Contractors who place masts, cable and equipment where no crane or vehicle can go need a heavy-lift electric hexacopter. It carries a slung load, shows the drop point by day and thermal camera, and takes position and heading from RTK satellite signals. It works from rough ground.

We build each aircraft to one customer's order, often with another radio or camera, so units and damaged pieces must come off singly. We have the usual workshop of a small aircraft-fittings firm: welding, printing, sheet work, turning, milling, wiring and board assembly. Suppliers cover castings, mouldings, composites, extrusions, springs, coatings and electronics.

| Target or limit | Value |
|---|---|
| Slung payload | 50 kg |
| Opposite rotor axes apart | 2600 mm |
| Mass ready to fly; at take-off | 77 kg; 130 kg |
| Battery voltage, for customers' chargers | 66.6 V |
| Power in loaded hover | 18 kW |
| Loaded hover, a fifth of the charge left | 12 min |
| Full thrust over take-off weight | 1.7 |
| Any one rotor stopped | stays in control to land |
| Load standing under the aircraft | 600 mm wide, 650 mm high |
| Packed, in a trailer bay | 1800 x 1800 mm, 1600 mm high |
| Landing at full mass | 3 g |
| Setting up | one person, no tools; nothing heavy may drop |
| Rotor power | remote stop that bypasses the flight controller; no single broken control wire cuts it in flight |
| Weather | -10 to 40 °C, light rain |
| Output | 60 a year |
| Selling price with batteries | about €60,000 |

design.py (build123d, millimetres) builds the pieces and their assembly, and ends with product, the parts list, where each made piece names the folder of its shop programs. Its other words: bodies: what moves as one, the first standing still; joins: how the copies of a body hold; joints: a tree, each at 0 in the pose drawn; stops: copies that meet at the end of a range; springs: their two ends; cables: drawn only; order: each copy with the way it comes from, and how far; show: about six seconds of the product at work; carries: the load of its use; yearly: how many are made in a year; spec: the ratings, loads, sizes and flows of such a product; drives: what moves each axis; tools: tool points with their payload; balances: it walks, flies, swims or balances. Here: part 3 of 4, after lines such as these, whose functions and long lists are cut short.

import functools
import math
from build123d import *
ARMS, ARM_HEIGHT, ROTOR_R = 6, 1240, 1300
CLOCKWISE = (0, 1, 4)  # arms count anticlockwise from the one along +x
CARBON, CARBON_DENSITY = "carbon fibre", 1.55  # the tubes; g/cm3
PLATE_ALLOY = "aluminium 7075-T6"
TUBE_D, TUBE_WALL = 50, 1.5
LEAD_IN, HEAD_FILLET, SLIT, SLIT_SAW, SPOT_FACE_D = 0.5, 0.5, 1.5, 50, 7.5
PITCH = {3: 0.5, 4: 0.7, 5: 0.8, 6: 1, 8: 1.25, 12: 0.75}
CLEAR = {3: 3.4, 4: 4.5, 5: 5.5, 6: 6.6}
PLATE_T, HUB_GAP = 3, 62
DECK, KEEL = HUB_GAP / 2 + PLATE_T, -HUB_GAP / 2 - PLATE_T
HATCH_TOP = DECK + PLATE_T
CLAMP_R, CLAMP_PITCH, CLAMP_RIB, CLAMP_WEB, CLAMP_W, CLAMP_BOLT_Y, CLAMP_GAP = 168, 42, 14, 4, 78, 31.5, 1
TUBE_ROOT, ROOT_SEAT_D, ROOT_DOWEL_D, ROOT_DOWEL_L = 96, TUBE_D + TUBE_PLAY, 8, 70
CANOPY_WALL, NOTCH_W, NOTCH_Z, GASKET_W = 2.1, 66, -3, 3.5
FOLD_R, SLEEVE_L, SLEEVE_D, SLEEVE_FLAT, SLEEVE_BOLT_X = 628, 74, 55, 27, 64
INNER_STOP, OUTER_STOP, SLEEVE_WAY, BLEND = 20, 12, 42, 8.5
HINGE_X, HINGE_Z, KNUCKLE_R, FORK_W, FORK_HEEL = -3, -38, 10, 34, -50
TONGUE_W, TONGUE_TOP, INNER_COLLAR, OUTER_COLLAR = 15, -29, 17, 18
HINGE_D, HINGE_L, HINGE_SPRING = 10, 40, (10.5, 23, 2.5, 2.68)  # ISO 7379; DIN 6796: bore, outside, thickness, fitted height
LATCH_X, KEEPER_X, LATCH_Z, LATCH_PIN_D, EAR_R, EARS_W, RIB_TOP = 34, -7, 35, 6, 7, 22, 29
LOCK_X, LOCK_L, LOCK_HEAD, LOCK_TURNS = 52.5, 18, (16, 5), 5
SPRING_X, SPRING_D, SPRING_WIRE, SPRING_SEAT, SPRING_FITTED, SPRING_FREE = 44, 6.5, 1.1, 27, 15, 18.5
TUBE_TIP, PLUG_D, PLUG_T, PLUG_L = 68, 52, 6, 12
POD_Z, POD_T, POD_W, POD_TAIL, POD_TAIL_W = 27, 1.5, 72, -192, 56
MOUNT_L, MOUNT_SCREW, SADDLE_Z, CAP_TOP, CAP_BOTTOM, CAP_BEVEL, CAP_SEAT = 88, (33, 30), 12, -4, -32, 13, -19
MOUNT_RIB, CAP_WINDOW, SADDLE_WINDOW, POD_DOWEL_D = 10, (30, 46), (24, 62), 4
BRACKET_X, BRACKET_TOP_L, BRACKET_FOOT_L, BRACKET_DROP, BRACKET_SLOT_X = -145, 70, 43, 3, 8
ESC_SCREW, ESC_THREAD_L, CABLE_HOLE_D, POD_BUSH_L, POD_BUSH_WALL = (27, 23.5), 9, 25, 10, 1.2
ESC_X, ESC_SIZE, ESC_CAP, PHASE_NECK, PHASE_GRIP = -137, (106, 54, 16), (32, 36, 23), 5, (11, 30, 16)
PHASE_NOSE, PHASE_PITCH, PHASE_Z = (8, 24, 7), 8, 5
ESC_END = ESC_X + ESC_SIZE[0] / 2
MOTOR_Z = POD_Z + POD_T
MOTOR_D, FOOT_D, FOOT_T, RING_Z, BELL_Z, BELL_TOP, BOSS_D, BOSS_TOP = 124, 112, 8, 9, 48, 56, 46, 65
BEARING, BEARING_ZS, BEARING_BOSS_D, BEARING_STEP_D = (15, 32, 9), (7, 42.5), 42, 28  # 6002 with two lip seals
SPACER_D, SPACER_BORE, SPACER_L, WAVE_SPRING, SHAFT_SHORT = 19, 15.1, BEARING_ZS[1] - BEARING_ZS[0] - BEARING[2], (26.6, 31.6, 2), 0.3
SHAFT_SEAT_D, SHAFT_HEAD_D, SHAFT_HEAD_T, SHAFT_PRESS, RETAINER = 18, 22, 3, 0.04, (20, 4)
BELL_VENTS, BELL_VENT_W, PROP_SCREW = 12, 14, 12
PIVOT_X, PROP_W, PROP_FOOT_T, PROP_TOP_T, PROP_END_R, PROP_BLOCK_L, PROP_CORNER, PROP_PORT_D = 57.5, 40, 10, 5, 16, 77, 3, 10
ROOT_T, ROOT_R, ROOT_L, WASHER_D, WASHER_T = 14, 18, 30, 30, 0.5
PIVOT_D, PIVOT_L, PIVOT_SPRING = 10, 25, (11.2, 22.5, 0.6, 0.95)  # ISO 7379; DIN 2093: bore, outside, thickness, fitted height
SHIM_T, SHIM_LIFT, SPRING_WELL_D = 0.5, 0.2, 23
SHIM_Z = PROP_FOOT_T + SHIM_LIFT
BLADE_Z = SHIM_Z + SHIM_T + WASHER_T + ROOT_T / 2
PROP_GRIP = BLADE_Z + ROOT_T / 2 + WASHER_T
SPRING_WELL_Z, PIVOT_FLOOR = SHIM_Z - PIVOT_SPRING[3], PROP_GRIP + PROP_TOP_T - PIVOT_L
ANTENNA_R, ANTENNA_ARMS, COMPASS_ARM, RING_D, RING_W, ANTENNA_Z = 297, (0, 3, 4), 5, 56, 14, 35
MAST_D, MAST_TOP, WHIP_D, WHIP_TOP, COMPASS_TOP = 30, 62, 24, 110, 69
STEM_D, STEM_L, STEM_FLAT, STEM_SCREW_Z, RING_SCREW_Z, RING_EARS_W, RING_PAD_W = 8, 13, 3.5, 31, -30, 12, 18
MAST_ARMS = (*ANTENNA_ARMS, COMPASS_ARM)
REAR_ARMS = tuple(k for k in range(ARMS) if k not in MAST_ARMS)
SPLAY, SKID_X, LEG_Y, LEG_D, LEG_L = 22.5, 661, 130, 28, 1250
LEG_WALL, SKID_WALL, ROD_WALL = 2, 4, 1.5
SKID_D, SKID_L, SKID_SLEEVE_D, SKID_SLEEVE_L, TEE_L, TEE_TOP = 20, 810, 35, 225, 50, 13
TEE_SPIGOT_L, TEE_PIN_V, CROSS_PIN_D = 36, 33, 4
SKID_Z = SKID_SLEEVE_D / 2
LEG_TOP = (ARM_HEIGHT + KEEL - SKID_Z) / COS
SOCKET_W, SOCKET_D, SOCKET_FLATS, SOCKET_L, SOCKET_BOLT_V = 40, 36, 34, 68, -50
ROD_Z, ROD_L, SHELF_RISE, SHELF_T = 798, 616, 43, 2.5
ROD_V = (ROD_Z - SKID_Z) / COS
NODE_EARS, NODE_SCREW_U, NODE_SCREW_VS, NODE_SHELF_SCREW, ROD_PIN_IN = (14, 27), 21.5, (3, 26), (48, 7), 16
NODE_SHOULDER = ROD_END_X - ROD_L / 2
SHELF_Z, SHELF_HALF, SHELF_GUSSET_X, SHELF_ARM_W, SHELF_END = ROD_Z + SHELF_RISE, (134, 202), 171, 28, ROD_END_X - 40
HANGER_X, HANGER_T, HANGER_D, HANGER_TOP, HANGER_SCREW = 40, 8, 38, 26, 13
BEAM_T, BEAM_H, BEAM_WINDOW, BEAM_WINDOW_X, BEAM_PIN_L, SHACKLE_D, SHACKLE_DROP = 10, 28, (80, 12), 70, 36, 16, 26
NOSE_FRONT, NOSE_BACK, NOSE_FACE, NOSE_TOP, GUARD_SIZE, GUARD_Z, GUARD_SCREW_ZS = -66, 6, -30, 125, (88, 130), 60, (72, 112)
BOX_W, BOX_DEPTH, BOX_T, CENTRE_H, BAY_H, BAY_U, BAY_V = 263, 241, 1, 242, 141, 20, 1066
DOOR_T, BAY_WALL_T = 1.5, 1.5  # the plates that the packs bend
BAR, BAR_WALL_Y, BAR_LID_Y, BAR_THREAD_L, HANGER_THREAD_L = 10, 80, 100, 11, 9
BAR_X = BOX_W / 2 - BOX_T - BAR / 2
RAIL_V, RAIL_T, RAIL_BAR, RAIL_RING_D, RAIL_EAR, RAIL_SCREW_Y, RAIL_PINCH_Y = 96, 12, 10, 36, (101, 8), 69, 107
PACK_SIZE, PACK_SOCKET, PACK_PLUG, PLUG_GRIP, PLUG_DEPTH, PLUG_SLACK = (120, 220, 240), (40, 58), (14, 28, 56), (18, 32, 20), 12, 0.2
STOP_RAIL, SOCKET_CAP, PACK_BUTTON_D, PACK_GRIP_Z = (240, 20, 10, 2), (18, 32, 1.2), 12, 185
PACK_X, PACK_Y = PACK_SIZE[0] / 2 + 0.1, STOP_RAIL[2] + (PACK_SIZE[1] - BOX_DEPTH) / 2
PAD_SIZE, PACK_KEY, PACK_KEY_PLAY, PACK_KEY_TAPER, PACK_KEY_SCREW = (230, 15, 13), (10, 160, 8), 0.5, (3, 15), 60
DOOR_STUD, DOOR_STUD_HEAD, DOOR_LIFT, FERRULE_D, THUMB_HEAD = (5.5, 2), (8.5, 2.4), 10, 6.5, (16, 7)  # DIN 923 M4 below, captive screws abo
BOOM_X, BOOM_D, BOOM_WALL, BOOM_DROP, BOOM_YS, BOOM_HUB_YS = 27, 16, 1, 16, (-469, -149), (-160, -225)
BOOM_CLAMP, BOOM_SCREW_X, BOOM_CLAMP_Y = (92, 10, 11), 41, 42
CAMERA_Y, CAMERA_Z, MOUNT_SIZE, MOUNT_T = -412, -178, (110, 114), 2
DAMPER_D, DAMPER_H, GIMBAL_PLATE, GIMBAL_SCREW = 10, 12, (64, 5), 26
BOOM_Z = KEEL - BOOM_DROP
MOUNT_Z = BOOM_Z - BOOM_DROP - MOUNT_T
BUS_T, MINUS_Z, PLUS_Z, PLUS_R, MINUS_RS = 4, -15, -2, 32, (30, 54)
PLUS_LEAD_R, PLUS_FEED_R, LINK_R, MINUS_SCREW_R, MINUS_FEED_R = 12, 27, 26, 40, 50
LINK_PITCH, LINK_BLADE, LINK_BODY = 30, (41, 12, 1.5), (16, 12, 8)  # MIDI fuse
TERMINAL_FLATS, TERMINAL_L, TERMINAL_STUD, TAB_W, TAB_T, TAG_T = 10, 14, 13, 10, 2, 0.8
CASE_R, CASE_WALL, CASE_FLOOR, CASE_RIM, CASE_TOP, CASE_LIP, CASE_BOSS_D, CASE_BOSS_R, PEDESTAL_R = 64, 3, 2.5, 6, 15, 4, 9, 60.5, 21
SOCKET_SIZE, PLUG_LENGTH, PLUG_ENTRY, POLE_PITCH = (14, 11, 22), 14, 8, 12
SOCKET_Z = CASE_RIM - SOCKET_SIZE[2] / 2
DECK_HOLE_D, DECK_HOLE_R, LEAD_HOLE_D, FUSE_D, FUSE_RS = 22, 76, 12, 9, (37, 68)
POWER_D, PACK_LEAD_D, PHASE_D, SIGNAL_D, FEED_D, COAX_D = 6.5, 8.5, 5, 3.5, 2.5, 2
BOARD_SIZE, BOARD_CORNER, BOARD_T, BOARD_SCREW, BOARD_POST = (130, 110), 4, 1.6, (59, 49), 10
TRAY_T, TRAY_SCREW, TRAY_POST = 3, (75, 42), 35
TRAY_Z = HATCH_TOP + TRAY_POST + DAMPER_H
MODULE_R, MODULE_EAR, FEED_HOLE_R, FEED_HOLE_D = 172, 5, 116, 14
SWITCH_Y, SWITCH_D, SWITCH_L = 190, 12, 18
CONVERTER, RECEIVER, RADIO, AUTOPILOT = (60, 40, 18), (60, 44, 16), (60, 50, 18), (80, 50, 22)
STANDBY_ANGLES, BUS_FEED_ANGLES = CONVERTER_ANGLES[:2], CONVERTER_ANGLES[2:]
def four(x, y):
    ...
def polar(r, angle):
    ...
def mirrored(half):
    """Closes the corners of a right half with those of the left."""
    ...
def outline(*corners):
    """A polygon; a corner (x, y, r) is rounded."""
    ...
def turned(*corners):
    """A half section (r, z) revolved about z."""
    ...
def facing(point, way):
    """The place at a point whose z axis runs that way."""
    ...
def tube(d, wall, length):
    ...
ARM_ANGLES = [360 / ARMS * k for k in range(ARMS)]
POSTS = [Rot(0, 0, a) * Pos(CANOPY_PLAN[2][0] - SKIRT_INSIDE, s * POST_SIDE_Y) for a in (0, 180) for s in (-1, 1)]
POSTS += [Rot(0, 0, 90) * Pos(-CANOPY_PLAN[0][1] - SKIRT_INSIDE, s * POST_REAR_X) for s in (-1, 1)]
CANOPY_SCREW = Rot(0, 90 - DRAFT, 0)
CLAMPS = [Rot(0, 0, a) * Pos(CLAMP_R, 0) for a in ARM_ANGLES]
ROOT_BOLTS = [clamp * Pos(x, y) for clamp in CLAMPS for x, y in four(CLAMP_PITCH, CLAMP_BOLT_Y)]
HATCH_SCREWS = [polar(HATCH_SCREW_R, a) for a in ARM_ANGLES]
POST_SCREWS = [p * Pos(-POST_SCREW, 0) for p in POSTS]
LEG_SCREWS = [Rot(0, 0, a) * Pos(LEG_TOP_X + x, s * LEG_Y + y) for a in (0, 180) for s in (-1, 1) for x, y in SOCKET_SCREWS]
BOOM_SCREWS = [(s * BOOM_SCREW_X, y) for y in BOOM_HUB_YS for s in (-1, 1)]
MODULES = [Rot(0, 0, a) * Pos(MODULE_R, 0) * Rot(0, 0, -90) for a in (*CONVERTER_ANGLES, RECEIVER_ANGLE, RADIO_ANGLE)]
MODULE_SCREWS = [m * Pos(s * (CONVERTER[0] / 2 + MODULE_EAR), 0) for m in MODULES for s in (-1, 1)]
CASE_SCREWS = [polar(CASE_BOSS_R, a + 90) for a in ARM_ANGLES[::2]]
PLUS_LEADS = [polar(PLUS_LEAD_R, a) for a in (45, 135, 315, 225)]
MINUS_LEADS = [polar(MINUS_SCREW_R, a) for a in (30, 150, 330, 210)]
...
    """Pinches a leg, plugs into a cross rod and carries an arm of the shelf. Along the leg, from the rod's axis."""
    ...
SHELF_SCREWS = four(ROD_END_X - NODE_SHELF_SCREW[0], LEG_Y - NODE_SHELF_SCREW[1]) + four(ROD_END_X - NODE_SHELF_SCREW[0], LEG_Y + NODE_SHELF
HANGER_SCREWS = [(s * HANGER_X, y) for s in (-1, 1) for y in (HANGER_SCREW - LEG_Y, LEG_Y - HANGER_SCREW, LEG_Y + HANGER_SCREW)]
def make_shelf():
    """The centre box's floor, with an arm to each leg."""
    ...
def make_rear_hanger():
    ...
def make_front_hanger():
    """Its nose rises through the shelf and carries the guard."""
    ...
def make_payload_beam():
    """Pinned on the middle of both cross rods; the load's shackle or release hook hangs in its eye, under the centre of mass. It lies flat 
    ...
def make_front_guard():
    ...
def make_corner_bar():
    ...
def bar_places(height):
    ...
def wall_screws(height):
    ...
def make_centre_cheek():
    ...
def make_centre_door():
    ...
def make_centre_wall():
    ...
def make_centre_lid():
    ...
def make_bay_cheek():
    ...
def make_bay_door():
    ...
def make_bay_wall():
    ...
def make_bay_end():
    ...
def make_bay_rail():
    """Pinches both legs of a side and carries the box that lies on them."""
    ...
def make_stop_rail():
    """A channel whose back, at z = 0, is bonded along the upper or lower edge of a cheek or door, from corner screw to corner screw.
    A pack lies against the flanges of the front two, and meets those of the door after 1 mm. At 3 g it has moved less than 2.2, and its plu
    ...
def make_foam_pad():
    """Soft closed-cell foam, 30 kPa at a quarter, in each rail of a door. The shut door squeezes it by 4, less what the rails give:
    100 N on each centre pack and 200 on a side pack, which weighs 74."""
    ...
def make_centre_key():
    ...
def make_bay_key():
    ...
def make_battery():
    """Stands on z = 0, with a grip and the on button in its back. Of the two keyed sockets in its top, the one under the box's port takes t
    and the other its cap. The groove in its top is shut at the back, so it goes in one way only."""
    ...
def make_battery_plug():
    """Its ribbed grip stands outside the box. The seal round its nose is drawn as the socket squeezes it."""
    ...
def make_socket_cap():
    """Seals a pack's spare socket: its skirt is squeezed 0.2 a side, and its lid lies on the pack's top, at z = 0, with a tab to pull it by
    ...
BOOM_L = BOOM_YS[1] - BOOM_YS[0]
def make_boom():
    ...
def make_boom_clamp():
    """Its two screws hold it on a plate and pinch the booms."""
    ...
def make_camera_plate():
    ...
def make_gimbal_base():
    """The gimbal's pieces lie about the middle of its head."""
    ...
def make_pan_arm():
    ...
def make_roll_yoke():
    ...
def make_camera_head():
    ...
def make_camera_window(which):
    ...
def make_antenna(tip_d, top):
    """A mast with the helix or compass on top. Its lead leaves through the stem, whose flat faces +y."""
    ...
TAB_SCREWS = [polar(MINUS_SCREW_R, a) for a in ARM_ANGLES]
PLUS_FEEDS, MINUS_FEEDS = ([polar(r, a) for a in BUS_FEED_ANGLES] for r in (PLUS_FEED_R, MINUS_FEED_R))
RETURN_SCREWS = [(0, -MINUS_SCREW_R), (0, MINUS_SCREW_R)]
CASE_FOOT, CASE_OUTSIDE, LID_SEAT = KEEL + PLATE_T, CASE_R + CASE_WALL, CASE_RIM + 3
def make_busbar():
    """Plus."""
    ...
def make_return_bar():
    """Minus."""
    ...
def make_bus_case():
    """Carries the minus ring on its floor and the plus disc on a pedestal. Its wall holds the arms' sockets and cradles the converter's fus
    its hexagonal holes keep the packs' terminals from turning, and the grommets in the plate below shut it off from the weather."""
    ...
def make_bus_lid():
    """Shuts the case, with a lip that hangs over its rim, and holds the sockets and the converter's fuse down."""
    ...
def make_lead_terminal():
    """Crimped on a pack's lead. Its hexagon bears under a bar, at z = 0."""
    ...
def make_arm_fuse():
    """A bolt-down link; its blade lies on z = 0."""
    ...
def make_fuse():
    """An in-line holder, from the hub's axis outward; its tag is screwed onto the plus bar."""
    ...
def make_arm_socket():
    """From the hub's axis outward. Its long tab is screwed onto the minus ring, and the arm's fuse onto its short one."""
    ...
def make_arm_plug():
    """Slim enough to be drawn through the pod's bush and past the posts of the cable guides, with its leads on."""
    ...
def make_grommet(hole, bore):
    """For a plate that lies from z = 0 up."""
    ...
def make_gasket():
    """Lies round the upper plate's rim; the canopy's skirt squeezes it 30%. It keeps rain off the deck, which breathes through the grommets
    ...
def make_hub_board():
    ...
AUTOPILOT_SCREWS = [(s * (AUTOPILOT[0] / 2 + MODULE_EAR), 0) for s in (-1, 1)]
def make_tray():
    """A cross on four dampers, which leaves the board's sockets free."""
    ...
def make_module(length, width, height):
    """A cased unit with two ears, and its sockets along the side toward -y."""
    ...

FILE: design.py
def phase_nose(play):
    """The section in which a motor's plug and the controller's socket meet; its bevelled upper corners key it."""
    half, rise = ((size - play) / 2 for size in PHASE_NOSE[1:])
    return outline(*mirrored([(half, PHASE_Z - rise), (half, PHASE_Z + rise - 2), (half - 2, PHASE_Z + rise)]))


def make_phase_plug():
    """On the motor's three leads, from the controller's end face. Its grip stands clear of the magnet ring, open from both sides and above."""
    length, width, height = PHASE_GRIP
    with BuildPart() as part:
        with BuildSketch(Plane.YZ.offset(PHASE_NECK)):
            add(outline(*mirrored([(width / 2, 0), (width / 2, height, 4)])))
        extrude(amount=length)
        with BuildSketch(Plane.YZ.offset(PHASE_NECK)):
            add(phase_nose(0.1))
        extrude(amount=-PHASE_NECK - PHASE_NOSE[0])
        chamfer(part.faces().sort_by(Axis.X)[0].edges(), LEAD_IN)
    return part.part


def make_esc():
    """A finned case; the capacitors stand at its inboard end, over the supply's entry, and the socket for the motor's plug lies in the other."""
    length, width, height = ESC_SIZE
    with BuildPart() as part:
        with BuildSketch():
            RectangleRounded(length, width, 4)
        extrude(amount=height)
        with BuildSketch(Plane.YZ.offset(BRACKET_X - ESC_X + 2)):
            with Locations((0, height)):
                with GridLocations(5, 0, 7, 1):
                    Rectangle(2.5, 8)
        extrude(amount=length / 2, mode=Mode.SUBTRACT)
        with BuildSketch():
            with Locations((BRACKET_X - ESC_X - ESC_CAP[0] / 2, 0)):
                RectangleRounded(*ESC_CAP[:2], 3)
        extrude(amount=ESC_CAP[2])
        with BuildSketch(Plane.YZ.offset(length / 2)):
            add(phase_nose(0))
        extrude(amount=-PHASE_NOSE[0], mode=Mode.SUBTRACT)
        with Locations(*[(x - ESC_X, y, 3) for x, y in ESC_SCREWS]):
            Box(8, 8, height, align=(Align.CENTER, Align.CENTER, Align.MIN), mode=Mode.SUBTRACT)
            Hole(CLEAR[3] / 2)
    return part.part


# ---------------------------------------------------------------- standard parts

HEADS = {
    "ISO4762": {3: (5.5, 3), 4: (7, 4), 5: (8.5, 5), 6: (10, 6)},
    "ISO7380": {3: (5.7, 1.65), 4: (7.6, 2.2), 5: (9.5, 2.75)},
    "ISO10642": {3: (6.72, 1.86), 5: (11.2, 3.1)},
}
SHOULDER_SCREWS = {10: (8, 13, 16, 7, 5)}  # ISO 7379, by the shoulder: thread, its length, head, its height, key
LOCK_NUTS = {5: (8, 4.7, 6.2), 6: (10, 5.2, 7)}  # ISO 7040: flats, height of the hexagon and of the whole
FLANGE_NUT = (13, 17.9, 9.4)  # ISO 7044 M8: flats, flange, height
CAP_KEYS, FLAT_KEYS = {3: 2.5, 4: 3, 5: 4, 6: 5}, {3: 2, 4: 2.5, 5: 3}
STANDOFF_THREAD, SET_SCREW_L, DOOR_STUD_THREAD = 8, 5, 5


@functools.cache
def make_screw(standard, d, length):
    (head, high), r, point = HEADS[standard][d], d / 2, min(0.12 * d, 0.6)
    top = 0 if standard == "ISO10642" else high
    crown = {
        "ISO4762": [(r, 0), (head / 2, 0), (head / 2, 0.9 * high), (0.45 * head, high)],
        "ISO7380": [(r, 0), (head / 2, 0), (head / 2, 0.15 * high), (0.45 * head, 0.4 * high), (0.22 * head, high)],
        "ISO10642": [(r, -high), (head / 2, 0)]}[standard]
    with BuildPart() as part:
        add(turned((0, -length), (r - point, -length), (r, point - length), *crown, (0, top)))
        with BuildSketch(Plane.XY.offset(top)):
            RegularPolygon((CAP_KEYS if standard == "ISO4762" else FLAT_KEYS)[d] / 2, 6, major_radius=False)
        extrude(amount=-0.55 * high, mode=Mode.SUBTRACT)
    return part.part


def make_shoulder_screw(d, length):
    thread_d, thread_l, head, high, key = SHOULDER_SCREWS[d]
    r, tip = d / 2 - 0.02, -length - thread_l
    with BuildPart() as part:
        add(turned((0, tip), (thread_d / 2 - 0.6, tip), (thread_d / 2, tip + 0.6), (thread_d / 2, -length), (r, -length), (r, 0), (head / 2, 0), (head / 2, high, 0.8), (0, high)))
        with BuildSketch(Plane.XY.offset(high)):
            RegularPolygon(key / 2, 6, major_radius=False)
        extrude(amount=-0.6 * high, mode=Mode.SUBTRACT)
    return part.part


def make_tapping_screw(length):
    return turned((0, -length), (0.3, -length), (1.45, 2.3 - length), (1.45, 0), (2.75, 0), (2.75, 1.4), (1.8, 2.4), (0, 2.4))


def make_set_screw():
    return turned((0, -SET_SCREW_L), (1.15, -SET_SCREW_L), (1.5, 0.35 - SET_SCREW_L), (1.5, 0), (0, 0))


def make_lock_screw():
    d, height = LOCK_HEAD
    with BuildPart() as part:
        add(turned((0, -LOCK_L), (2.2, -LOCK_L), (3, 0.8 - LOCK_L), (3, 0), (d / 2, 0), (d / 2, height), (0, height)))
        with PolarLocations(d / 2, 12):
            Hole(0.8)
    return part.part


def make_door_stud():
    (d, length), (head, height) = DOOR_STUD, DOOR_STUD_HEAD
    with BuildPart() as part:
        add(turned((0, -DOOR_STUD_THREAD), (2, -DOOR_STUD_THREAD), (2, 0), (d / 2, 0), (d / 2, length), (head / 2, length), (head / 2, length + height, 0.8), (0, length + height)))
        with Locations((0, 0, length + height)):
            Box(head, 1.2, height, mode=Mode.SUBTRACT)
    return part.part


@functools.cache
def make_lock_nut(d=5):
    flats, hexagon, height = LOCK_NUTS[d]
    with BuildPart() as part:
        with BuildSketch():
            RegularPolygon(flats / 2, 6, major_radius=False)
        extrude(amount=hexagon)
        Cylinder(0.45 * flats, height, align=(Align.CENTER, Align.CENTER, Align.MIN))
        Hole(d / 2)
    return part.part


def make_washer(bore, d, thickness):
    return tube(d, (d - bore) / 2, thickness)


def make_nut(d, flats, height):
    with BuildPart() as part:
        with BuildSketch():
            RegularPolygon(flats / 2, 6, major_radius=False)
            Circle(d / 2, mode=Mode.SUBTRACT)
        extrude(amount=height)
    return part.part


def make_end_plug(d, wall):
    """Rubber, squeezed 0.4 by the tube's bore."""
    r = d / 2 - wall + 0.2
    return turned((0, 2), (d / 2, 2, 1), (d / 2, 0), (r, 0), (r, -9), (r - 1, -10), (r - 2, -10), (r - 2, 0), (0, 0))


def make_dowel(d, length):
    return turned((0, 0), (d / 2 - 0.4, 0), (d / 2, 0.4), (d / 2, length - 0.4), (d / 2 - 0.4, length), (0, length))


def make_thumb_screw():
    """With the ferrule that keeps it in its door; the head stands 10 off the door."""
    (d, height), ferrule = THUMB_HEAD, FERRULE_D / 2 - 0.05
    return turned((0, -8), (1.5, -8), (2, -7.5), (2, -1.3), (ferrule, -1.3), (ferrule, 0), (5, 0), (5, 10), (d / 2, 10, 1), (d / 2, 10 + height, 1), (0, 10 + height))


def make_standoff(d, height, stud):
    """Hexagonal, tapped above and with a stud below."""
    with BuildPart() as part:
        with BuildSketch():
            RegularPolygon(0.9 * d, 6, major_radius=False)
        extrude(amount=height)
        Cylinder(d / 2, stud, align=(Align.CENTER, Align.CENTER, Align.MAX))
        with Locations((0, 0, height)):
            Hole(d / 2, STANDOFF_THREAD)
    return part.part


def make_damper():
    r, h = DAMPER_D / 2, DAMPER_H
    return turned((0, -5), (1.5, -5), (1.5, 0), (r, 0), (r, 2), (r - 1, h / 2, 6), (r, h - 2), (r, h), (1.5, h), (1.5, h - 6), (0, h - 6))


def make_disc_spring(bore, d, thickness, height):
    """As fitted: its inner edge stands on z = 0 and its rim is uppermost."""
    return turned((bore / 2, 0), (d / 2, height - thickness), (d / 2, height), (bore / 2, thickness))


def make_flange_nut():
    flats, flange, height = FLANGE_NUT
    with BuildPart() as part:
        with BuildSketch():
            RegularPolygon(flats / 2, 6, major_radius=False)
        extrude(amount=height - 2)
        add(turned((0, 0), (flange / 2, 0), (flange / 2, 1.2), (flats / 2 - 0.5, 2.5), (flats / 2 - 0.5, height - 2), (flats / 2 - 1.2, height), (0, height)))
        Hole(SHOULDER_SCREWS[HINGE_D][0] / 2)
    return part.part


def make_bearing_ring(inner):
    bore, outside, width = BEARING
    return tube(20.4, (20.4 - bore) / 2, width) if inner else tube(outside, (outside - 21.1) / 2, width)


def make_arming_switch():
    """Its bezel bears on z = 0; the button lies inside a guard."""
    r = SWITCH_D / 2
    return turned((0, -SWITCH_L), (r - 2, -SWITCH_L), (r - 2, -12), (r, -12), (r, 0), (r + 1.5, 0), (r + 1.5, 3, 1), (r - 1.5, 3), (r - 1.5, 2), (0, 2))


# ---------------------------------------------------------------- places

UP, DOWN, ALONG, BACK, LEFT, RIGHT = (0, 0, 1), (0, 0, -1), (1, 0, 0), (-1, 0, 0), (0, 1, 0), (0, -1, 0)
FLIP, LYING, STANDING = Rot(180, 0, 0), Rot(0, 90, 0), Rot(90, 0, 0)
HUB = Pos(0, 0, ARM_HEIGHT)
ARM = [HUB * Rot(0, 0, a) for a in ARM_ANGLES]

FOLD = [a * Pos(FOLD_R, 0, 0) for a in ARM]
POD = [a * Pos(ROTOR_R, 0, 0) for a in ARM]
MOTOR = [p * Pos(0, 0, MOTOR_Z) for p in POD]
PROP = [m * Pos(0, 0, BOSS_TOP) * Rot(0, 0, 90) for m in MOTOR]
PIVOTS = [Rot(0, 0, a) * Pos(PIVOT_X, 0, 0) for a in (0, 180)]
MASTS = [ARM[k] * Pos(ANTENNA_R, 0, 0) for k in MAST_ARMS]
SIDE = [Rot(0, 0, a) * Pos(SKID_X, 0, SKID_Z) * Rot(0, -SPLAY, 0) for a in (0, 180)]
LEG = [side * Pos(0, s * LEG_Y, 0) for side in SIDE for s in (-1, 1)]
NODE = [leg * Pos(0, 0, ROD_V) for leg in LEG]
RAIL = [side * Pos(0, 0, BAY_V + s * RAIL_V) for side in SIDE for s in (-1, 1)]
SHELF = Pos(0, 0, SHELF_Z)
CENTRE = SHELF * Pos(0, 0, SHELF_T)
BAY = [side * Pos(BAY_U + BAY_WALL_T, 0, BAY_V) * LYING * Rot(0, 0, a) for side, a in zip(SIDE, (0, 180))]
BOXES = [(CENTRE, CENTRE_H), (BAY[0], BAY_H), (BAY[1], BAY_H)]
BERTH = [CENTRE * Pos(s * PACK_X, 0, 0) for s in (1, -1)]
BERTH += [bay * Pos(s * (BOX_W / 2 - BOX_T), 0, BAY_H / 2) * Rot(0, -90 * s, 0) for bay, s in zip(BAY, (1, -1))]
PACK, PLUG_SIDES = [berth * Pos(0, PACK_Y, 0) for berth in BERTH], (1, -1, -1, 1)
PACK_PLUGS = [pack * Pos(s * PACK_SOCKET[0], PACK_SOCKET[1], PACK_SIZE[2] - PLUG_DEPTH) for pack, s in zip(PACK, PLUG_SIDES)]
PACK_KEYS = [berth * Pos(0, 0, z) for berth, z in zip(BERTH, [CENTRE_H] * 2 + [BOX_W - 2 * BOX_T] * 2)]
FRONT_RAILS, DOOR_RAILS = (
    [box * Plane((0, s * BOX_DEPTH / 2, z), ALONG, (0, -s, 0)).location for box, h in BOXES for z in (edge + STOP_RAIL[1] / 2, h - edge - STOP_RAIL[1] / 2)]
    for s, edge in ((-1, 0.5), (1, DOOR_LIFT + 1)))
CAMERA = HUB * Pos(0, CAMERA_Y, CAMERA_Z)
MOUNT = HUB * Pos(0, CAMERA_Y, MOUNT_Z)
TRAY = HUB * Pos(0, 0, TRAY_Z)
BOARD = HUB * Pos(0, 0, HATCH_TOP + BOARD_POST)
CHEEK, DOOR = Pos(0, -BOX_DEPTH / 2, 0) * STANDING, Pos(0, BOX_DEPTH / 2 + DOOR_T, 0) * STANDING
HANGERS = lambda y: [Pos(s * HANGER_X, y, ROD_Z) * Plane.YZ.location for s in (-1, 1)]


def each(frames, *places):
    return [frame * place for frame in frames for place in places]


def over(frame, points, z, way=UP):
    return [frame * facing((x, y, z), way) for x, y in points]


def lifted(places, z, turn=Location()):
    return [HUB * place * Pos(0, 0, z) * turn for place in places]


PLACES = {
    "Canopy": [HUB],
    "Lower plate": [HUB * Pos(0, 0, KEEL)],
    "Upper plate": [HUB * Pos(0, 0, DECK - PLATE_T)],
    "Hatch": [HUB * Pos(0, 0, DECK)],
    "Hatch screw": over(HUB, HATCH_SCREWS, HATCH_TOP),
    "Root clamp": lifted(CLAMPS, 0) + lifted(CLAMPS, 0, FLIP),
    "Root dowel": each(lifted(CLAMPS, 0), *[turn * Pos(0, -CLAMP_BOLT_Y, -ROOT_DOWEL_L / 2) for turn in (Location(), FLIP)]),
    "Root stop screw": lifted(CLAMPS, KEEL, FLIP),
    "Root bolt": lifted(ROOT_BOLTS, DECK),
    "Root nut": lifted(ROOT_BOLTS, KEEL, FLIP),
    "Hub post": lifted(POSTS, 0),
    "Post screw": lifted(POST_SCREWS, KEEL, FLIP) + lifted(POST_SCREWS, DECK),
    "Canopy screw": lifted(POSTS, 0, CANOPY_SCREW * Pos(0, 0, CANOPY_WALL)),
    "Inner tube": each([ARM[k] for k in MAST_ARMS], Pos(TUBE_ROOT, 0, 0) * LYING),
    "Rear tube": each([ARM[k] for k in REAR_ARMS], Pos(TUBE_ROOT, 0, 0) * LYING),
    "Outer tube": each(FOLD, Pos(OUTER_STOP, 0, 0) * LYING),
    "Inner sleeve": FOLD,
    "Outer sleeve": FOLD,
    "Sleeve bolt": each(FOLD, *[Pos(s * SLEEVE_BOLT_X, 0, SLEEVE_FLAT) for s in (-1, 1)]),
    "Sleeve nut": each(FOLD, *[Pos(s * SLEEVE_BOLT_X, 0, -SLEEVE_FLAT) * FLIP for s in (-1, 1)]),
    "Hinge bush": each(FOLD, *[facing((HINGE_X, s * TONGUE_W / 2, HINGE_Z), (0, s, 0)) for s in (-1, 1)]),
    "Brake shoe": each(FOLD, *[Plane((HINGE_X, s * SHOE_Y, HINGE_Z), ALONG, (0, s, 0)).location for s in (-1, 1)]),
    "Hinge pin": each(FOLD, facing((HINGE_X, HINGE_HEAD_Y, HINGE_Z), LEFT)),
    "Hinge washer": each(FOLD, facing((HINGE_X, SHOE_END, HINGE_Z), LEFT), facing((HINGE_X, HINGE_HEAD_Y, HINGE_Z), RIGHT)),
    "Hinge nut": each(FOLD, facing((HINGE_X, -SHOE_END, HINGE_Z), RIGHT)),
    "Cable guide": each(FOLD, Rot(0, 0, 180) * LYING, LYING),
    "Latch lever": FOLD,
    "Latch spring": each(FOLD, Pos(SPRING_X, 0, SPRING_SEAT)),
    "Latch pin": each(FOLD, facing((LATCH_X, -EARS_W / 2, LATCH_Z), LEFT)),
    "Keeper pin": each(FOLD, facing((KEEPER_X, -EARS_W / 2, LATCH_Z), LEFT)),
    "Lock screw": each(FOLD, Pos(LOCK_X, 0, RIB_TOP + LOCK_L)),
    "Antenna clamp": MASTS,
    "Mast screw": each(MASTS, facing((0, STEM_FLAT + SET_SCREW_L, STEM_SCREW_Z), LEFT)),
    "Antenna screw": each(MASTS, facing((0, -RING_EARS_W / 2, RING_SCREW_Z), RIGHT)),
    "Antenna": each(MASTS[:-1], Pos(0, 0, ANTENNA_Z)),
    "Compass": each(MASTS[-1:], Pos(0, 0, ANTENNA_Z)),
    "Pod plate": each(POD, Pos(0, 0, POD_Z)),
    "Motor saddle": POD,
    "Motor cap": POD,
    "Pod dowel": each(POD, Pos(0, 0, CAP_BOTTOM)),
    "Motor screw": [p for pod in POD for p in over(pod, four(*MOUNT_SCREW), CAP_SEAT, DOWN)],
    "ESC bracket": each(POD, Pos(BRACKET_X, 0, 0)),
    "Pod bush": each(MOTOR, Pos(BRACKET_X, 0, -POD_BUSH_L)),
    "ESC": each(MOTOR, Pos(ESC_X, 0, 0)),
    "Phase plug": each(MOTOR, Pos(ESC_END, 0, 0)),
    "ESC screw": [p for motor in MOTOR for p in over(motor, ESC_SCREWS, 3)],
    "Tube plug": each(POD, Pos(TUBE_TIP, 0, 0) * LYING),
    "Motor base": MOTOR,
    "Stator": MOTOR,
    "Bearing outer ring": each(MOTOR, *[Pos(0, 0, z) for z in BEARING_ZS]),
    "Bearing inner ring": each(MOTOR, *[Pos(0, 0, z) for z in BEARING_ZS]),
    "Bearing spacer": each(MOTOR, Pos(0, 0, BEARING_ZS[1] - SPACER_L)),
    "Bearing spring": each(MOTOR, Pos(0, 0, BEARING_ZS[1] - WAVE_SPRING[2])),
    "Bell": MOTOR,
    "Magnet ring": MOTOR,
    "Motor shaft": MOTOR,
    "Shaft retainer": each(MOTOR, Pos(0, 0, BEARING_ZS[0] - RETAINER[1]) * FLIP),
    "Retainer screw": each(MOTOR, Pos(0, 0, BEARING_ZS[0] - RETAINER[1]) * FLIP),
    "Propeller hub": PROP,
    "Propeller top": each(PROP, Pos(0, 0, PROP_GRIP)),
    "Propeller screw": [p for prop in PROP for p in over(prop, four(PROP_SCREW, PROP_SCREW), PROP_GRIP + PROP_TOP_T)],
    "Pivot screw": each(each(PROP, *PIVOTS), Pos(0, 0, PROP_GRIP + PROP_TOP_T)),
    "Pivot nut": each(each(PROP, *PIVOTS), FLIP),
    "Pivot spring": each(each(PROP, *PIVOTS), Pos(0, 0, SPRING_WELL_Z)),
    "Blade shim": each(each(PROP, *PIVOTS), Pos(0, 0, SHIM_Z)),
    "Blade washer": each(each(PROP, *PIVOTS), Pos(0, 0, SHIM_Z + SHIM_T), Pos(0, 0, PROP_GRIP - WASHER_T)),
    "Blade": each(each([PROP[k] for k in range(ARMS) if k not in CLOCKWISE], *PIVOTS), Pos(0, 0, BLADE_Z)),
    "Clockwise blade": each(each([PROP[k] for k in CLOCKWISE], *PIVOTS), Pos(0, 0, BLADE_Z)),
    "Leg": each(LEG, Pos(0, 0, TEE_TOP)),
    "Leg socket": each(LEG, Pos(0, 0, LEG_TOP)),
    "Socket screw": lifted(LEG_SCREWS, KEEL + PLATE_T),
    "Leg bolt": each(LEG, facing((SOCKET_FLATS / 2, 0, LEG_TOP + SOCKET_BOLT_V), ALONG)),
    "Leg nut": each(LEG, facing((-SOCKET_FLATS / 2, 0, LEG_TOP + SOCKET_BOLT_V), BACK)),
    "Skid tee": LEG,
    "Skid": each(SIDE, Pos(0, SKID_L / 2, 0) * STANDING),
    "Skid sleeve": each(SIDE, *[facing((0, s * SKID_L / 2, 0), (0, -s, 0)) for s in (-1, 1)]),
    "Skid plug": each(SIDE, *[facing((0, s * SKID_L / 2, 0), (0, s, 0)) for s in (-1, 1)]),
    "Tee pin": each(LEG, *[facing((-LEG_D / 2, 0, v), ALONG) for v in (0, TEE_PIN_V)]),
    "Rack node": NODE,
    "Node screw": each(NODE, *[facing((NODE_SCREW_U, -NODE_EARS[0] / 2, v), RIGHT) for v in NODE_SCREW_VS]),
    "Cross rod": [Plane((-ROD_L / 2, s * LEG_Y, ROD_Z), LEFT, ALONG).location for s in (-1, 1)],
    "Rod pin": each(NODE, UPRIGHT * facing((-NODE_SHOULDER - ROD_PIN_IN, -LEG_D / 2, 0), LEFT)),
    "Payload beam": [Pos(0, 0, ROD_Z) * Plane.YZ.location],
    "Beam pin": [facing((0, s * (LEG_Y + HANGER_D / 2 - BEAM_PIN_L), ROD_Z), (0, s, 0)) for s in (-1, 1)],
    "Shelf": [SHELF],
    "Shelf screw": over(SHELF, SHELF_SCREWS, SHELF_T),
    "Front hanger": HANGERS(-LEG_Y),
    "Rear hanger": HANGERS(LEG_Y),
    "Hanger screw": over(SHELF, HANGER_SCREWS, SHELF_T),
    "Front guard": [Pos(0, NOSE_FACE - LEG_Y, ROD_Z + GUARD_Z) * STANDING],
    "Guard screw": [facing((s * HANGER_X, NOSE_FACE - LEG_Y - BOX_T, ROD_Z + z), RIGHT) for s in (-1, 1) for z in GUARD_SCREW_ZS],
    "Bay rail": RAIL,
    "Rail pinch screw": each(RAIL, *[facing((-RAIL_EAR[1], s * RAIL_PINCH_Y, 0), BACK) for s in (-1, 1)]),
    "Rail screw": [p for bay in BAY for p in over(bay, four(RAIL_V, RAIL_SCREW_Y), 0)],
    "Corner bar": [box * Pos(x, 0, z) for box, h in BOXES for x, z in sorted(bar_places(h), key=lambda p: p[1])],
    "Centre cheek": [CENTRE * CHEEK],
    "Centre door": [CENTRE * DOOR],
    "Centre wall": each([CENTRE], *[Pos(x, 0, 0) * Rot(0, -90, 0) for x in (BOX_T - BOX_W / 2, BOX_W / 2)]),
    "Centre lid": [CENTRE * Pos(0, 0, CENTRE_H)],
    "Bay cheek": each(BAY, CHEEK),
    "Bay door": each(BAY, DOOR),
    "Bay end": each(BAY, *[Pos(x, 0, 0) * Rot(0, -90, 0) for x in (BOX_T - BOX_W / 2, BOX_W / 2)]),
    "Bay wall": each(BAY, Pos(0, 0, -BAY_WALL_T), Pos(0, 0, BAY_H)),
    "Floor screw": [p for (box, _), t in zip(BOXES, (SHELF_T, BAY_WALL_T, BAY_WALL_T)) for p in over(box, four(BAR_X, BAR_LID_Y), -t, DOWN)],
    "Lid screw": [p for (box, h), t in zip(BOXES, (BOX_T, BAY_WALL_T, BAY_WALL_T)) for p in over(box, four(BAR_X, BAR_LID_Y), h + t)],
    "Wall screw": [box * facing((s * BOX_W / 2, y, z), (s, 0, 0)) for box, h in BOXES for s in (-1, 1) for z, y in wall_screws(h)],
    "Cheek screw": [box * facing((x, -BOX_DEPTH / 2 - BOX_T, z), RIGHT) for box, h in BOXES for x, z in bar_places(h)],
    "Door stud": [box * facing((x, BOX_DEPTH / 2, z), LEFT) for box, h in BOXES for x, z in bar_places(h)[::2]],
    "Thumb screw": [box * facing((x, BOX_DEPTH / 2 + DOOR_T, z), LEFT) for box, h in BOXES for x, z in bar_places(h)[1::2]],
    "Centre key": PACK_KEYS[:2],
    "Bay key": PACK_KEYS[2:],
    "Key screw": each(PACK_KEYS, *[Pos(0, s * PACK_KEY_SCREW, BOX_T) for s in (-1, 1)]),
    "Battery": PACK,
    "Battery plug": PACK_PLUGS,
    "Socket cap": [pack * Pos(-s * PACK_SOCKET[0], PACK_SOCKET[1], PACK_SIZE[2]) for pack, s in zip(PACK, PLUG_SIDES)],
    "Stop rail": FRONT_RAILS + DOOR_RAILS,
    "Foam pad": each(DOOR_RAILS, Pos(0, 0, STOP_RAIL[3])),
    "Boom": [HUB * facing((s * BOOM_X, BOOM_YS[0], BOOM_Z), LEFT) for s in (-1, 1)],
    "Boom plug": [HUB * facing((s * BOOM_X, y, BOOM_Z), end) for s in (-1, 1) for y, end in zip(BOOM_YS, (RIGHT, LEFT))],
    "Boom clamp": [HUB * Pos(0, y, BOOM_Z) for y in BOOM_HUB_YS] + [HUB * Pos(0, CAMERA_Y + s * BOOM_CLAMP_Y, BOOM_Z) * FLIP for s in (-1, 1)],
    "Boom screw": over(HUB, BOOM_SCREWS, KEEL + PLATE_T) + over(MOUNT, four(BOOM_SCREW_X, BOOM_CLAMP_Y), 0, DOWN),
    "Camera plate": [MOUNT],
    "Damper": over(TRAY, four(*TRAY_SCREW), -DAMPER_H) + over(MOUNT, four(GIMBAL_SCREW, GIMBAL_SCREW), -DAMPER_H),
    "Damper screw": over(TRAY, four(*TRAY_SCREW), TRAY_T) + over(MOUNT, four(GIMBAL_SCREW, GIMBAL_SCREW), MOUNT_T),
    **{name: [CAMERA] for name in ("Gimbal base", "Pan arm", "Roll yoke", "Camera head", "Camera lens", "Thermal window")},
    "Bus case": [HUB],
    "Bus lid": [HUB],
    "Case screw": over(HUB, CASE_SCREWS, KEEL, DOWN) + over(HUB, RETURN_SCREWS, MINUS_Z + BUS_T) + over(HUB, [(0, 0)], PLUS_Z + BUS_T) + over(HUB, CASE_SCREWS, LID_SEAT),
    "Busbar": [HUB * Pos(0, 0, PLUS_Z)],
    "Return bar": [HUB * Pos(0, 0, MINUS_Z)],
    "Lead terminal": lifted([Pos(p) for p in PLUS_LEADS], PLUS_Z) + lifted([Pos(p) for p in MINUS_LEADS], MINUS_Z),
    "Terminal nut": over(HUB, PLUS_LEADS, PLUS_Z + BUS_T) + over(HUB, MINUS_LEADS, MINUS_Z + BUS_T),
    "Arm socket": ARM,
    "Arm plug": each(ARM, Pos(CASE_R + SOCKET_SIZE[0], 0, SOCKET_Z)),
    "Arm fuse": each(ARM, Pos(LINK_R + LINK_PITCH / 2, 0, PLUS_Z + BUS_T)),
    "Tab screw": over(HUB, TAB_SCREWS, MINUS_Z + BUS_T + TAB_T),
    "Fuse screw": each(ARM, *[Pos(r, 0, PLUS_Z + BUS_T + LINK_BLADE[2]) for r in (LINK_R, LINK_R + LINK_PITCH)]),
    "Fuse": [HUB * Rot(0, 0, a) for a in BUS_FEED_ANGLES],
    "Feed screw": over(HUB, MINUS_FEEDS, MINUS_Z + BUS_T) + over(HUB, PLUS_FEEDS, PLUS_Z + BUS_T + TAG_T),
    "Lead grommet": over(HUB, PLUS_LEADS + MINUS_LEADS, KEEL),
    "Deck grommet": over(HUB, [polar(DECK_HOLE_R, a) for a in ARM_ANGLES], DECK),
    "Feed grommet": over(HUB, FEED_HOLES, KEEL) + over(HUB, FEED_HOLES, DECK - PLATE_T),
    "Gasket": [HUB * Pos(0, 0, DECK - PLATE_T)],
    "Arming switch": [HUB * Pos(0, SWITCH_Y, KEEL) * FLIP],
    "Switch nut": [HUB * Pos(0, SWITCH_Y, KEEL + PLATE_T)],
    "Board post": over(HUB, four(*BOARD_SCREW), HATCH_TOP),
    "Hub board": [BOARD],
    "Board screw": over(BOARD, four(*BOARD_SCREW), BOARD_T),
    "Tray post": over(HUB, four(*TRAY_SCREW), HATCH_TOP),
    "Tray": [TRAY],
    "Flight controller": [TRAY * Pos(0, 0, TRAY_T)],
    "Converter": lifted(MODULES[:3], DECK),
    "RTK receiver": lifted(MODULES[3:4], DECK),
    "Radio": lifted(MODULES[4:], DECK),
    "Module screw": lifted(MODULE_SCREWS, DECK + 2) + over(TRAY, AUTOPILOT_SCREWS, TRAY_T + 2),
}
SCREWS = {
    "Root bolt": ("ISO4762", 5, 80), "Root stop screw": ("ISO4762", 5, 12), "Hatch screw": ("ISO7380", 3, 6),
    "Post screw": ("ISO7380", 4, 10), "Canopy screw": ("ISO7380", 3, 8), "Sleeve bolt": ("ISO4762", 5, 65),
    "Antenna screw": ("ISO4762", 3, 12), "Motor screw": ("ISO4762", 5, 55), "ESC screw": ("ISO4762", 3, 12), "Retainer screw": ("ISO10642", 5, 16),
    "Propeller screw": ("ISO4762", 5, 40), "Socket screw": ("ISO4762", 6, 12), "Leg bolt": ("ISO4762", 5, 45),
    "Node screw": ("ISO4762", 4, 14), "Shelf screw": ("ISO7380", 4, 10), "Hanger screw": ("ISO10642", 3, 10), "Guard screw": ("ISO7380", 3, 8),
    "Rail pinch screw": ("ISO4762", 4, 20), "Rail screw": ("ISO7380", 4, 10), "Floor screw": ("ISO7380", 3, 8), "Lid screw": ("ISO7380", 3, 8),
    "Wall screw": ("ISO7380", 3, 8), "Cheek screw": ("ISO7380", 4, 10), "Boom screw": ("ISO4762", 3, 25), "Damper screw": ("ISO7380", 3, 6),
    "Board screw": ("ISO7380", 3, 6), "Module screw": ("ISO7380", 3, 6), "Tab screw": ("ISO7380", 5, 8), "Fuse screw": ("ISO7380", 5, 8), "Feed screw": ("ISO7380", 3, 6),
}
TAPPING_SCREWS = {"Case screw": 13, "Key screw": 9.5}
DOWELS = {
    "Root dowel": (ROOT_DOWEL_D, ROOT_DOWEL_L), "Pod dowel": (POD_DOWEL_D, 10), "Latch pin": (LATCH_PIN_D, EARS_W), "Keeper pin": (LATCH_PIN_D, EARS_W),
    "Tee pin": (CROSS_PIN_D, LEG_D), "Rod pin": (CROSS_PIN_D, LEG_D), "Beam pin": (CROSS_PIN_D, BEAM_PIN_L),
}


def placed(name, piece=None):
    """The copies of a piece; screws and dowels go by their names."""
    piece = piece or (make_screw(*SCREWS[name]) if name in SCREWS else make_dowel(*DOWELS[name]))
    return [place * piece for place in PLACES[name]]


if __name__ == "__main__":
    assembly = Compound(children=[
        *placed("Canopy", make_canopy()),  # Canopy
        *placed("Lower plate", make_lower_plate()),  # Lower plate
        *placed("Upper plate", make_upper_plate()),  # Upper plate
        *placed("Hatch", make_hatch()),  # Hatch
        *placed("Hatch screw"),  # Hatch screw
        *placed("Root clamp", make_root_clamp()),  # Root clamp
        *placed("Root dowel"),  # Root dowel
        *placed("Root stop screw"),  # Root stop screw
        *placed("Root bolt"),  # Root bolt
        *placed("Root nut", make_lock_nut()),  # Root nut
        *placed("Hub post", make_hub_post()),  # Hub post
        *placed("Post screw"),  # Post screw
        *placed("Canopy screw"),  # Canopy screw
        *placed("Inner tube", make_inner_tube()),  # Inner tube
        *placed("Rear tube", make_rear_tube()),  # Rear tube
        *placed("Outer tube", make_outer_tube()),  # Outer tube
        *placed("Inner sleeve", make_inner_sleeve()),  # Inner sleeve
        *placed("Outer sleeve", make_outer_sleeve()),  # Outer sleeve
        *placed("Sleeve bolt"),  # Sleeve bolt
        *placed("Sleeve nut", make_lock_nut()),  # Sleeve nut
        *placed("Hinge bush", make_hinge_bush()),  # Hinge bush
        *placed("Brake shoe", make_brake_shoe()),  # Brake shoe
        *placed("Hinge pin", make_shoulder_screw(HINGE_D, HINGE_L)),  # Hinge pin
        *placed("Hinge washer", make_disc_spring(*HINGE_SPRING)),  # Hinge washer
        *placed("Hinge nut", make_flange_nut()),  # Hinge nut
        *placed("Cable guide", make_cable_guide()),  # Cable guide
        *placed("Latch lever", make_latch_lever()),  # Latch lever
        *placed("Latch spring", make_latch_spring()),  # Latch spring
        *placed("Latch pin"),  # Latch pin
        *placed("Keeper pin"),  # Keeper pin
        *placed("Lock screw", make_lock_screw()),  # Lock screw
        *placed("Antenna clamp", make_antenna_clamp()),  # Antenna clamp
        *placed("Antenna screw"),  # Antenna screw
        *placed("Mast screw", make_set_screw()),  # Mast screw
        *placed("Antenna", make_antenna(WHIP_D, WHIP_TOP)),  # Antenna
        *placed("Compass", make_antenna(MAST_D - 2, COMPASS_TOP)),  # Compass
        *placed("Pod plate", make_pod_plate()),  # Pod plate
        *placed("Motor saddle", make_motor_saddle()),  # Motor saddle
        *placed("Motor cap", make_motor_cap()),  # Motor cap
        *placed("Pod dowel"),  # Pod dowel
        *placed("Motor screw"),  # Motor screw
        *placed("ESC bracket", make_esc_bracket()),  # ESC bracket
        *placed("Pod bush", tube(CABLE_HOLE_D + 0.3, POD_BUSH_WALL, POD_BUSH_L)),  # Pod bush
        *placed("ESC", make_esc()),  # ESC
        *placed("Phase plug", make_phase_plug()),  # Phase plug
        *placed("ESC screw"),  # ESC screw
        *placed("Tube plug", make_tube_plug()),  # Tube plug
        *placed("Motor base", make_motor_base()),  # Motor base
        *placed("Stator", make_stator()),  # Stator
        *placed("Bearing outer ring", make_bearing_ring(False)),  # Bearing outer ring
        *placed("Bearing inner ring", make_bearing_ring(True)),  # Bearing inner ring
        *placed("Bearing spacer", make_bearing_spacer()),  # Bearing spacer
        *placed("Bearing spring", make_washer(*WAVE_SPRING)),  # Bearing spring
        *placed("Bell", make_bell()),  # Bell
        *placed("Magnet ring", make_magnet_ring()),  # Magnet ring
        *placed("Motor shaft", make_motor_shaft()),  # Motor shaft
        *placed("Shaft retainer", make_shaft_retainer()),  # Shaft retainer
        *placed("Retainer screw"),  # Retainer screw
        *placed("Propeller hub", make_prop_hub()),  # Propeller hub
        *placed("Propeller top", make_prop_top()),  # Propeller top
        *placed("Propeller screw"),  # Propeller screw
        *placed("Pivot screw", make_shoulder_screw(PIVOT_D, PIVOT_L)),  # Pivot screw
        *placed("Pivot nut", make_nut(8, 13, 4)),  # Pivot nut
        *placed("Pivot spring", make_disc_spring(*PIVOT_SPRING)),  # Pivot spring
        *placed("Blade shim", make_blade_shim()),  # Blade shim
        *placed("Blade washer", make_washer(PIVOT_D + 0.2, WASHER_D, WASHER_T)),  # Blade washer
        *placed("Blade", make_blade()),  # Blade
        *placed("Clockwise blade", make_clockwise_blade()),  # Clockwise blade
        *placed("Leg", make_leg()),  # Leg
        *placed("Leg socket", make_leg_socket()),  # Leg socket
        *placed("Socket screw"),  # Socket screw
        *placed("Leg bolt"),  # Leg bolt
        *placed("Leg nut", make_lock_nut()),  # Leg nut
        *placed("Skid tee", make_skid_tee()),  # Skid tee

        *placed("Skid", make_skid()),  # Skid
        *placed("Skid sleeve", make_skid_sleeve()),  # Skid sleeve
        *placed("Skid plug", make_end_plug(SKID_D, SKID_WALL)),  # Skid plug
        *placed("Tee pin"),  # Tee pin
        *placed("Rack node", make_rack_node()),  # Rack node
        *placed("Node screw"),  # Node screw
        *placed("Cross rod", make_cross_rod()),  # Cross rod
        *placed("Rod pin"),  # Rod pin
        *placed("Payload beam", make_payload_beam()),  # Payload beam
        *placed("Beam pin"),  # Beam pin
        *placed("Shelf", make_shelf()),  # Shelf
        *placed("Shelf screw"),  # Shelf screw
        *placed("Front hanger", make_front_hanger()),  # Front hanger
        *placed("Rear hanger", make_rear_hanger()),  # Rear hanger
        *placed("Hanger screw"),  # Hanger screw
        *placed("Front guard", make_front_guard()),  # Front guard
        *placed("Guard screw"),  # Guard screw
        *placed("Bay rail", make_bay_rail()),  # Bay rail
        *placed("Rail pinch screw"),  # Rail pinch screw
        *placed("Rail screw"),  # Rail screw
        *placed("Corner bar", make_corner_bar()),  # Corner bar
        *placed("Centre cheek", make_centre_cheek()),  # Centre cheek
        *placed("Centre door", make_centre_door()),  # Centre door
        *placed("Centre wall", make_centre_wall()),  # Centre wall
        *placed("Centre lid", make_centre_lid()),  # Centre lid
        *placed("Bay cheek", make_bay_cheek()),  # Bay cheek
        *placed("Bay door", make_bay_door()),  # Bay door
        *placed("Bay end", make_bay_end()),  # Bay end
        *placed("Bay wall", make_bay_wall()),  # Bay wall
        *placed("Floor screw"),  # Floor screw
        *placed("Lid screw"),  # Lid screw
        *placed("Wall screw"),  # Wall screw
        *placed("Cheek screw"),  # Cheek screw
        *placed("Door stud", make_door_stud()),  # Door stud
        *placed("Thumb screw", make_thumb_screw()),  # Thumb screw
        *placed("Centre key", make_centre_key()),  # Centre key
        *placed("Bay key", make_bay_key()),  # Bay key
        *placed("Key screw", make_tapping_screw(TAPPING_SCREWS["Key screw"])),  # Key screw
        *placed("Battery", make_battery()),  # Battery
        *placed("Battery plug", make_battery_plug()),  # Battery plug
        *placed("Socket cap", make_socket_cap()),  # Socket cap
        *placed("Stop rail", make_stop_rail()),  # Stop rail
        *placed("Foam pad", make_foam_pad()),  # Foam pad
        *placed("Boom", make_boom()),  # Boom
        *placed("Boom plug", make_end_plug(BOOM_D, BOOM_WALL)),  # Boom plug
        *placed("Boom clamp", make_boom_clamp()),  # Boom clamp
        *placed("Boom screw"),  # Boom screw
        *placed("Camera plate", make_camera_plate()),  # Camera plate
        *placed("Damper", make_damper()),  # Damper
        *placed("Damper screw"),  # Damper screw
        *placed("Gimbal base", make_gimbal_base()),  # Gimbal base
        *placed("Pan arm", make_pan_arm()),  # Pan arm
        *placed("Roll yoke", make_roll_yoke()),  # Roll yoke
        *placed("Camera head", make_camera_head()),  # Camera head
        *placed("Camera lens", make_camera_window(0)),  # Camera lens
        *placed("Thermal window", make_camera_window(1)),  # Thermal window
        *placed("Busbar", make_busbar()),  # Busbar
        *placed("Return bar", make_return_bar()),  # Return bar
        *placed("Bus case", make_bus_case()),  # Bus case
        *placed("Bus lid", make_bus_lid()),  # Bus lid
        *placed("Case screw", make_tapping_screw(TAPPING_SCREWS["Case screw"])),  # Case screw
        *placed("Lead terminal", make_lead_terminal()),  # Lead terminal
        *placed("Terminal nut", make_lock_nut(6)),  # Terminal nut
        *placed("Arm socket", make_arm_socket()),  # Arm socket
        *placed("Arm plug", make_arm_plug()),  # Arm plug
        *placed("Arm fuse", make_arm_fuse()),  # Arm fuse
        *placed("Tab screw"),  # Tab screw
        *placed("Fuse screw"),  # Fuse screw
        *placed("Fuse", make_fuse()),  # Fuse
        *placed("Feed screw"),  # Feed screw
        *placed("Lead grommet", make_grommet(LEAD_HOLE_D, PACK_LEAD_D)),  # Lead grommet
        *placed("Deck grommet", make_grommet(DECK_HOLE_D, DECK_HOLE_D - 4)),  # Deck grommet
        *placed("Feed grommet", make_grommet(FEED_HOLE_D, FEED_HOLE_D - 4)),  # Feed grommet
        *placed("Gasket", make_gasket()),  # Gasket
        *placed("Arming switch", make_arming_switch()),  # Arming switch
        *placed("Switch nut", make_nut(SWITCH_D, 14, 2.5)),  # Switch nut
        *placed("Board post", make_standoff(3, BOARD_POST, 5)),  # Board post
        *placed("Hub board", make_hub_board()),  # Hub board
        *placed("Board screw"),  # Board screw
        *placed("Tray post", make_standoff(3, TRAY_POST, 5)),  # Tray post
        *placed("Tray", make_tray()),  # Tray
        *placed("Flight controller", make_module(*AUTOPILOT)),  # Flight controller
        *placed("Converter", make_module(*CONVERTER)),  # Converter
        *placed("RTK receiver", make_module(*RECEIVER)),  # RTK receiver
        *placed("Radio", make_module(*RADIO)),  # Radio
        *placed("Module screw"),  # Module screw
    ])


# ---------------------------------------------------------------- product


def copies(*names):
    return [f"{name}-{n + 1}" for name in names for n in range(len(PLACES[name]))]


def share(name, k, parts=ARMS):
    """The copies of a piece that belong to one arm, leg, side or box."""
    each_part = len(PLACES[name]) // parts
    return copies(name)[k * each_part:(k + 1) * each_part]


def blades(k):
    hand = [n for n in range(ARMS) if (n in CLOCKWISE) == (k in CLOCKWISE)]
    return share("Clockwise blade" if k in CLOCKWISE else "Blade", hand.index(k), len(hand))


def point(frame, x=0, y=0, z=0):
    return [round(v, 3) for v in (frame * Pos(x, y, z)).position]


def way(frame, direction):
    return [round(v, 5) for v in (frame * Pos(direction)).position - frame.position]


def put(names, direction=UP, travel=60, frame=HUB):
    return {"put": names if isinstance(names, list) else [names], "from": way(frame, direction), "travel": travel}


def slide(name, frame, *moves):
    """A step of several straight moves, listed from the piece's place outward."""
    return {"put": [name], "path": [way(frame, move) for move in moves]}


def fasten(names, travel=None):
    """Steps for screws, nuts and pins, each along its own axis; those that come from one side go in together."""
    sides = {}
    for copy in names:
        name, _, n = copy.rpartition("-")
        length = travel or (SCREWS[name][2] if name in SCREWS else DOWELS[name][1] if name in DOWELS else 10) + 2
        sides.setdefault((*way(PLACES[name][int(n) - 1], UP), length), []).append(copy)
    return [{"put": group, "from": list(side[:3]), "travel": side[3]} for side, group in sides.items()]


def thread(d, start, end, male=False):
    return {"male": male, "d": d, "pitch": PITCH[d], "from": [0, 0, start], "to": [0, 0, end]}


BLACK, GREY, SILVER, ANODISED = "#1b1b1c paint", "#262627 paint", "#c9cacc paint", "#1b1b1c anodised aluminium"
SOFT_ALLOY, HARD_ALLOY = "aluminium 6061-T6", "aluminium 7075-T6"
MADE = [
    (PLATE_ALLOY, ANODISED, ["Lower plate", "Upper plate", "Pod plate", "Shelf", "Camera plate", "Tray", "Hatch"]),
    (PLATE_ALLOY, ANODISED, ["Centre cheek", "Centre door", "Centre wall", "Centre lid", "Bay cheek", "Bay door", "Bay end", "Bay wall", "Front guard"]),
    (HARD_ALLOY, ANODISED, ["Inner sleeve", "Outer sleeve", "Latch lever", "Motor base", "Propeller hub", "Propeller top", "Leg socket"]),
    (SOFT_ALLOY, ANODISED, ["Root clamp", "Hub post", "Antenna clamp", "Motor saddle", "Motor cap", "ESC bracket", "Tube plug", "Bell", "Skid tee", "Rack node", "Front hanger", "Rear hanger", "Payload beam", "Bay rail", "Corner bar", "Stop rail", "Boom clamp"]),
    ("stainless steel 420", "stainless steel", ["Motor shaft", "Brake shoe"]),
    ("phosphor bronze", "bronze", ["Hinge bush"]),
    ("stainless steel 303", "stainless steel", ["Shaft retainer", "Bearing spacer"]),
    ("stainless steel 304", "stainless steel", ["Latch spring", "Blade shim"]),
    ("ASA", "#1f66b8 paint", ["Canopy"]),
    ("rubber EPDM", "#303031 rubber", ["Skid sleeve"]),
    ("foam", "black foam", ["Foam pad"]),
    ("PA6", "black plastic", ["Cable guide"]),
    ("PA12", "#38383a plastic", ["Centre key", "Bay key", "Bus case", "Bus lid"]),
    ("copper", "tin", ["Busbar", "Return bar"]),
    ("FR4", "green", ["Hub board"]),
]
MOTOR_KIT, GIMBAL = "frameless outrunner motor 11432, 36N40P, 57 rpm/V, 66.6 V, 150 A peak", "three-axis gimbal camera 12 V 10 W, zoom and thermal, direct-drive motors with encoders"
# Stock tube, ordered cut to length and drilled, with its cut edges sealed: two thirds of the fibres run along it and the rest round it, 95 GPa.
# Its outside is ground to 0.1 under size at most. A thin glass ply on each face keeps the carbon from the aluminium fittings;
# bonds are toughened epoxy on abraded faces, and the bolts and pins that cross a tube go in wet with sealant.
TUBES = {
    "Inner tube": (TUBE_D, TUBE_WALL, INNER_TUBE_L, INNER_TUBE_HOLES), "Rear tube": (TUBE_D, TUBE_WALL, INNER_TUBE_L, REAR_TUBE_HOLES),
    "Outer tube": (TUBE_D, TUBE_WALL, OUTER_TUBE_L, OUTER_TUBE_HOLES), "Leg": (LEG_D, LEG_WALL, LEG_L, LEG_HOLES), "Skid": (SKID_D, SKID_WALL, SKID_L, SKID_HOLES),
    "Cross rod": (LEG_D, ROD_WALL, ROD_L, ROD_HOLES), "Boom": (BOOM_D, BOOM_WALL, BOOM_L, []),
}


def stock_tube(d, wall, length, holes):
    """A carbon tube as it is ordered: name, material, finish and grams."""
    drilled = f", with {sum(len(sides) for *_, sides in holes)} holes" if holes else ""
    grams = round(math.pi * (d - wall) * wall * length * CARBON_DENSITY / 1000)
    return f"roll-wrapped carbon-fibre tube {d} x {d - 2 * wall:g}, cut to {length} mm{drilled}", CARBON, BLACK, grams


BOUGHT = {
    **{name: stock_tube(*sizes) for name, sizes in TUBES.items()},
    "Stator": (MOTOR_KIT, "copper", "copper", 1040), "Magnet ring": (MOTOR_KIT, "steel", GREY, 395),  # laminations with windings, steel with magnets
    "ESC": ("field-oriented speed controller 80 V 150 A, PWM and CAN, potted IPX7", "aluminium", GREY, 265),
    "Phase plug": ("motor plug, 3 poles, keyed, sealed, 150 A peak", "PA6", GREY, 15),
    "Blade": ("carbon folding propeller blade 49 x 17 inch, bushed 10 mm bore, anticlockwise", "carbon fibre", GREY, 185),
    "Clockwise blade": ("carbon folding propeller blade 49 x 17 inch, bushed 10 mm bore, clockwise", "carbon fibre", GREY, 185),
    "Blade washer": ("acetal thrust washer 10.2 x 30 x 0.5", "acetal", "black plastic", 0.45),
    "Pivot screw": ("shoulder screw ISO 7379 10 x 25, M8, class 12.9", "steel", "blackened steel", 30), "Hinge pin": ("shoulder screw ISO 7379 10 x 40, M8, class 12.9", "steel", "blackened steel", 39),
    "Hinge washer": ("conical spring washer DIN 6796 10, 3.05 free", "spring steel", "blackened steel", 6.4),
    "Hinge nut": ("all-metal flange lock nut ISO 7044 M8, class 10", "steel", "blackened steel", 7.5),
    "Pivot spring": ("disc spring DIN 2093 C 22.5, stainless, 1.4 free, 360 N at 0.95", "stainless steel", "stainless steel", 1.4),
    "Lock screw": ("knurled screw M6x18, head 16, with a nylon locking patch", "stainless steel", BLACK, 11),
    "Bearing spring": ("wave spring for a 32 mm bearing, 90 N at 2 mm, 3.8 free", "stainless steel", "stainless steel", 1),
    "Antenna": ("helix antenna on a mast with an 8 mm flatted stem", "ABS", BLACK, 45), "Compass": ("CAN compass 5 V on a mast with an 8 mm flatted stem", "ABS", BLACK, 30),
    "Thumb screw": ("captive panel screw M4x8, knurled head 16, for a 6.5 mm hole", "stainless steel", BLACK, 14), "Door stud": ("shoulder screw DIN 923 M4x2", "stainless steel", "stainless steel", 1.8),
    "Battery": ("lithium battery pack 18S 66.6 V 18 Ah, 160 A and 325 A for 10 s, in a sealed case, with protection, on button, fused 3 A standby output, "
                "soft-start solid-state switch with isolated enable and stop inputs, current sensor, fuse, thermistor and isolated CAN", "PC", "#0a0a0a plastic", 7500),
    "Battery plug": ("anti-spark battery plug 200 A with two standby and five signal pins, keyed, IP67 when mated", "PA6", "black plastic", 45),
    "Socket cap": ("tethered rubber cap for the pack's socket, IP67", "rubber EPDM", "black rubber", 1.8),
    "Gimbal base": (GIMBAL, "aluminium", GREY, 90), "Pan arm": (GIMBAL, "aluminium", SILVER, 110), "Roll yoke": (GIMBAL, "aluminium", SILVER, 80),
    "Camera head": (GIMBAL, "aluminium", SILVER, 260), "Camera lens": (GIMBAL, "glass", "#3a3a3c plastic", 3), "Thermal window": (GIMBAL, "glass", "#707073 plastic", 3),
    "Damper": ("vibration damper 10 x 12, rubber bobbin with M3 steel stud and insert", "steel", "black rubber", 2),
    "Lead terminal": ("crimp terminal 16 mm2 with an M6 stud", "copper", "tin", 9), "Arm fuse": ("bolt-down fuse 150 A 80 V DC, MIDI size", "copper", "tin", 8),
    "Board post": ("brass standoff M3x10, male-female", "brass", "brass", 2), "Tray post": ("aluminium standoff M3x35, male-female", "aluminium", BLACK, 3),
    "Arm socket": ("power socket with bolt tabs, 2 poles, keyed, 150 A peak", "PA6", "#e0b020 plastic", 18), "Arm plug": ("power plug, 2 poles, keyed, 150 A peak", "PA6", "#e0b020 plastic", 10),
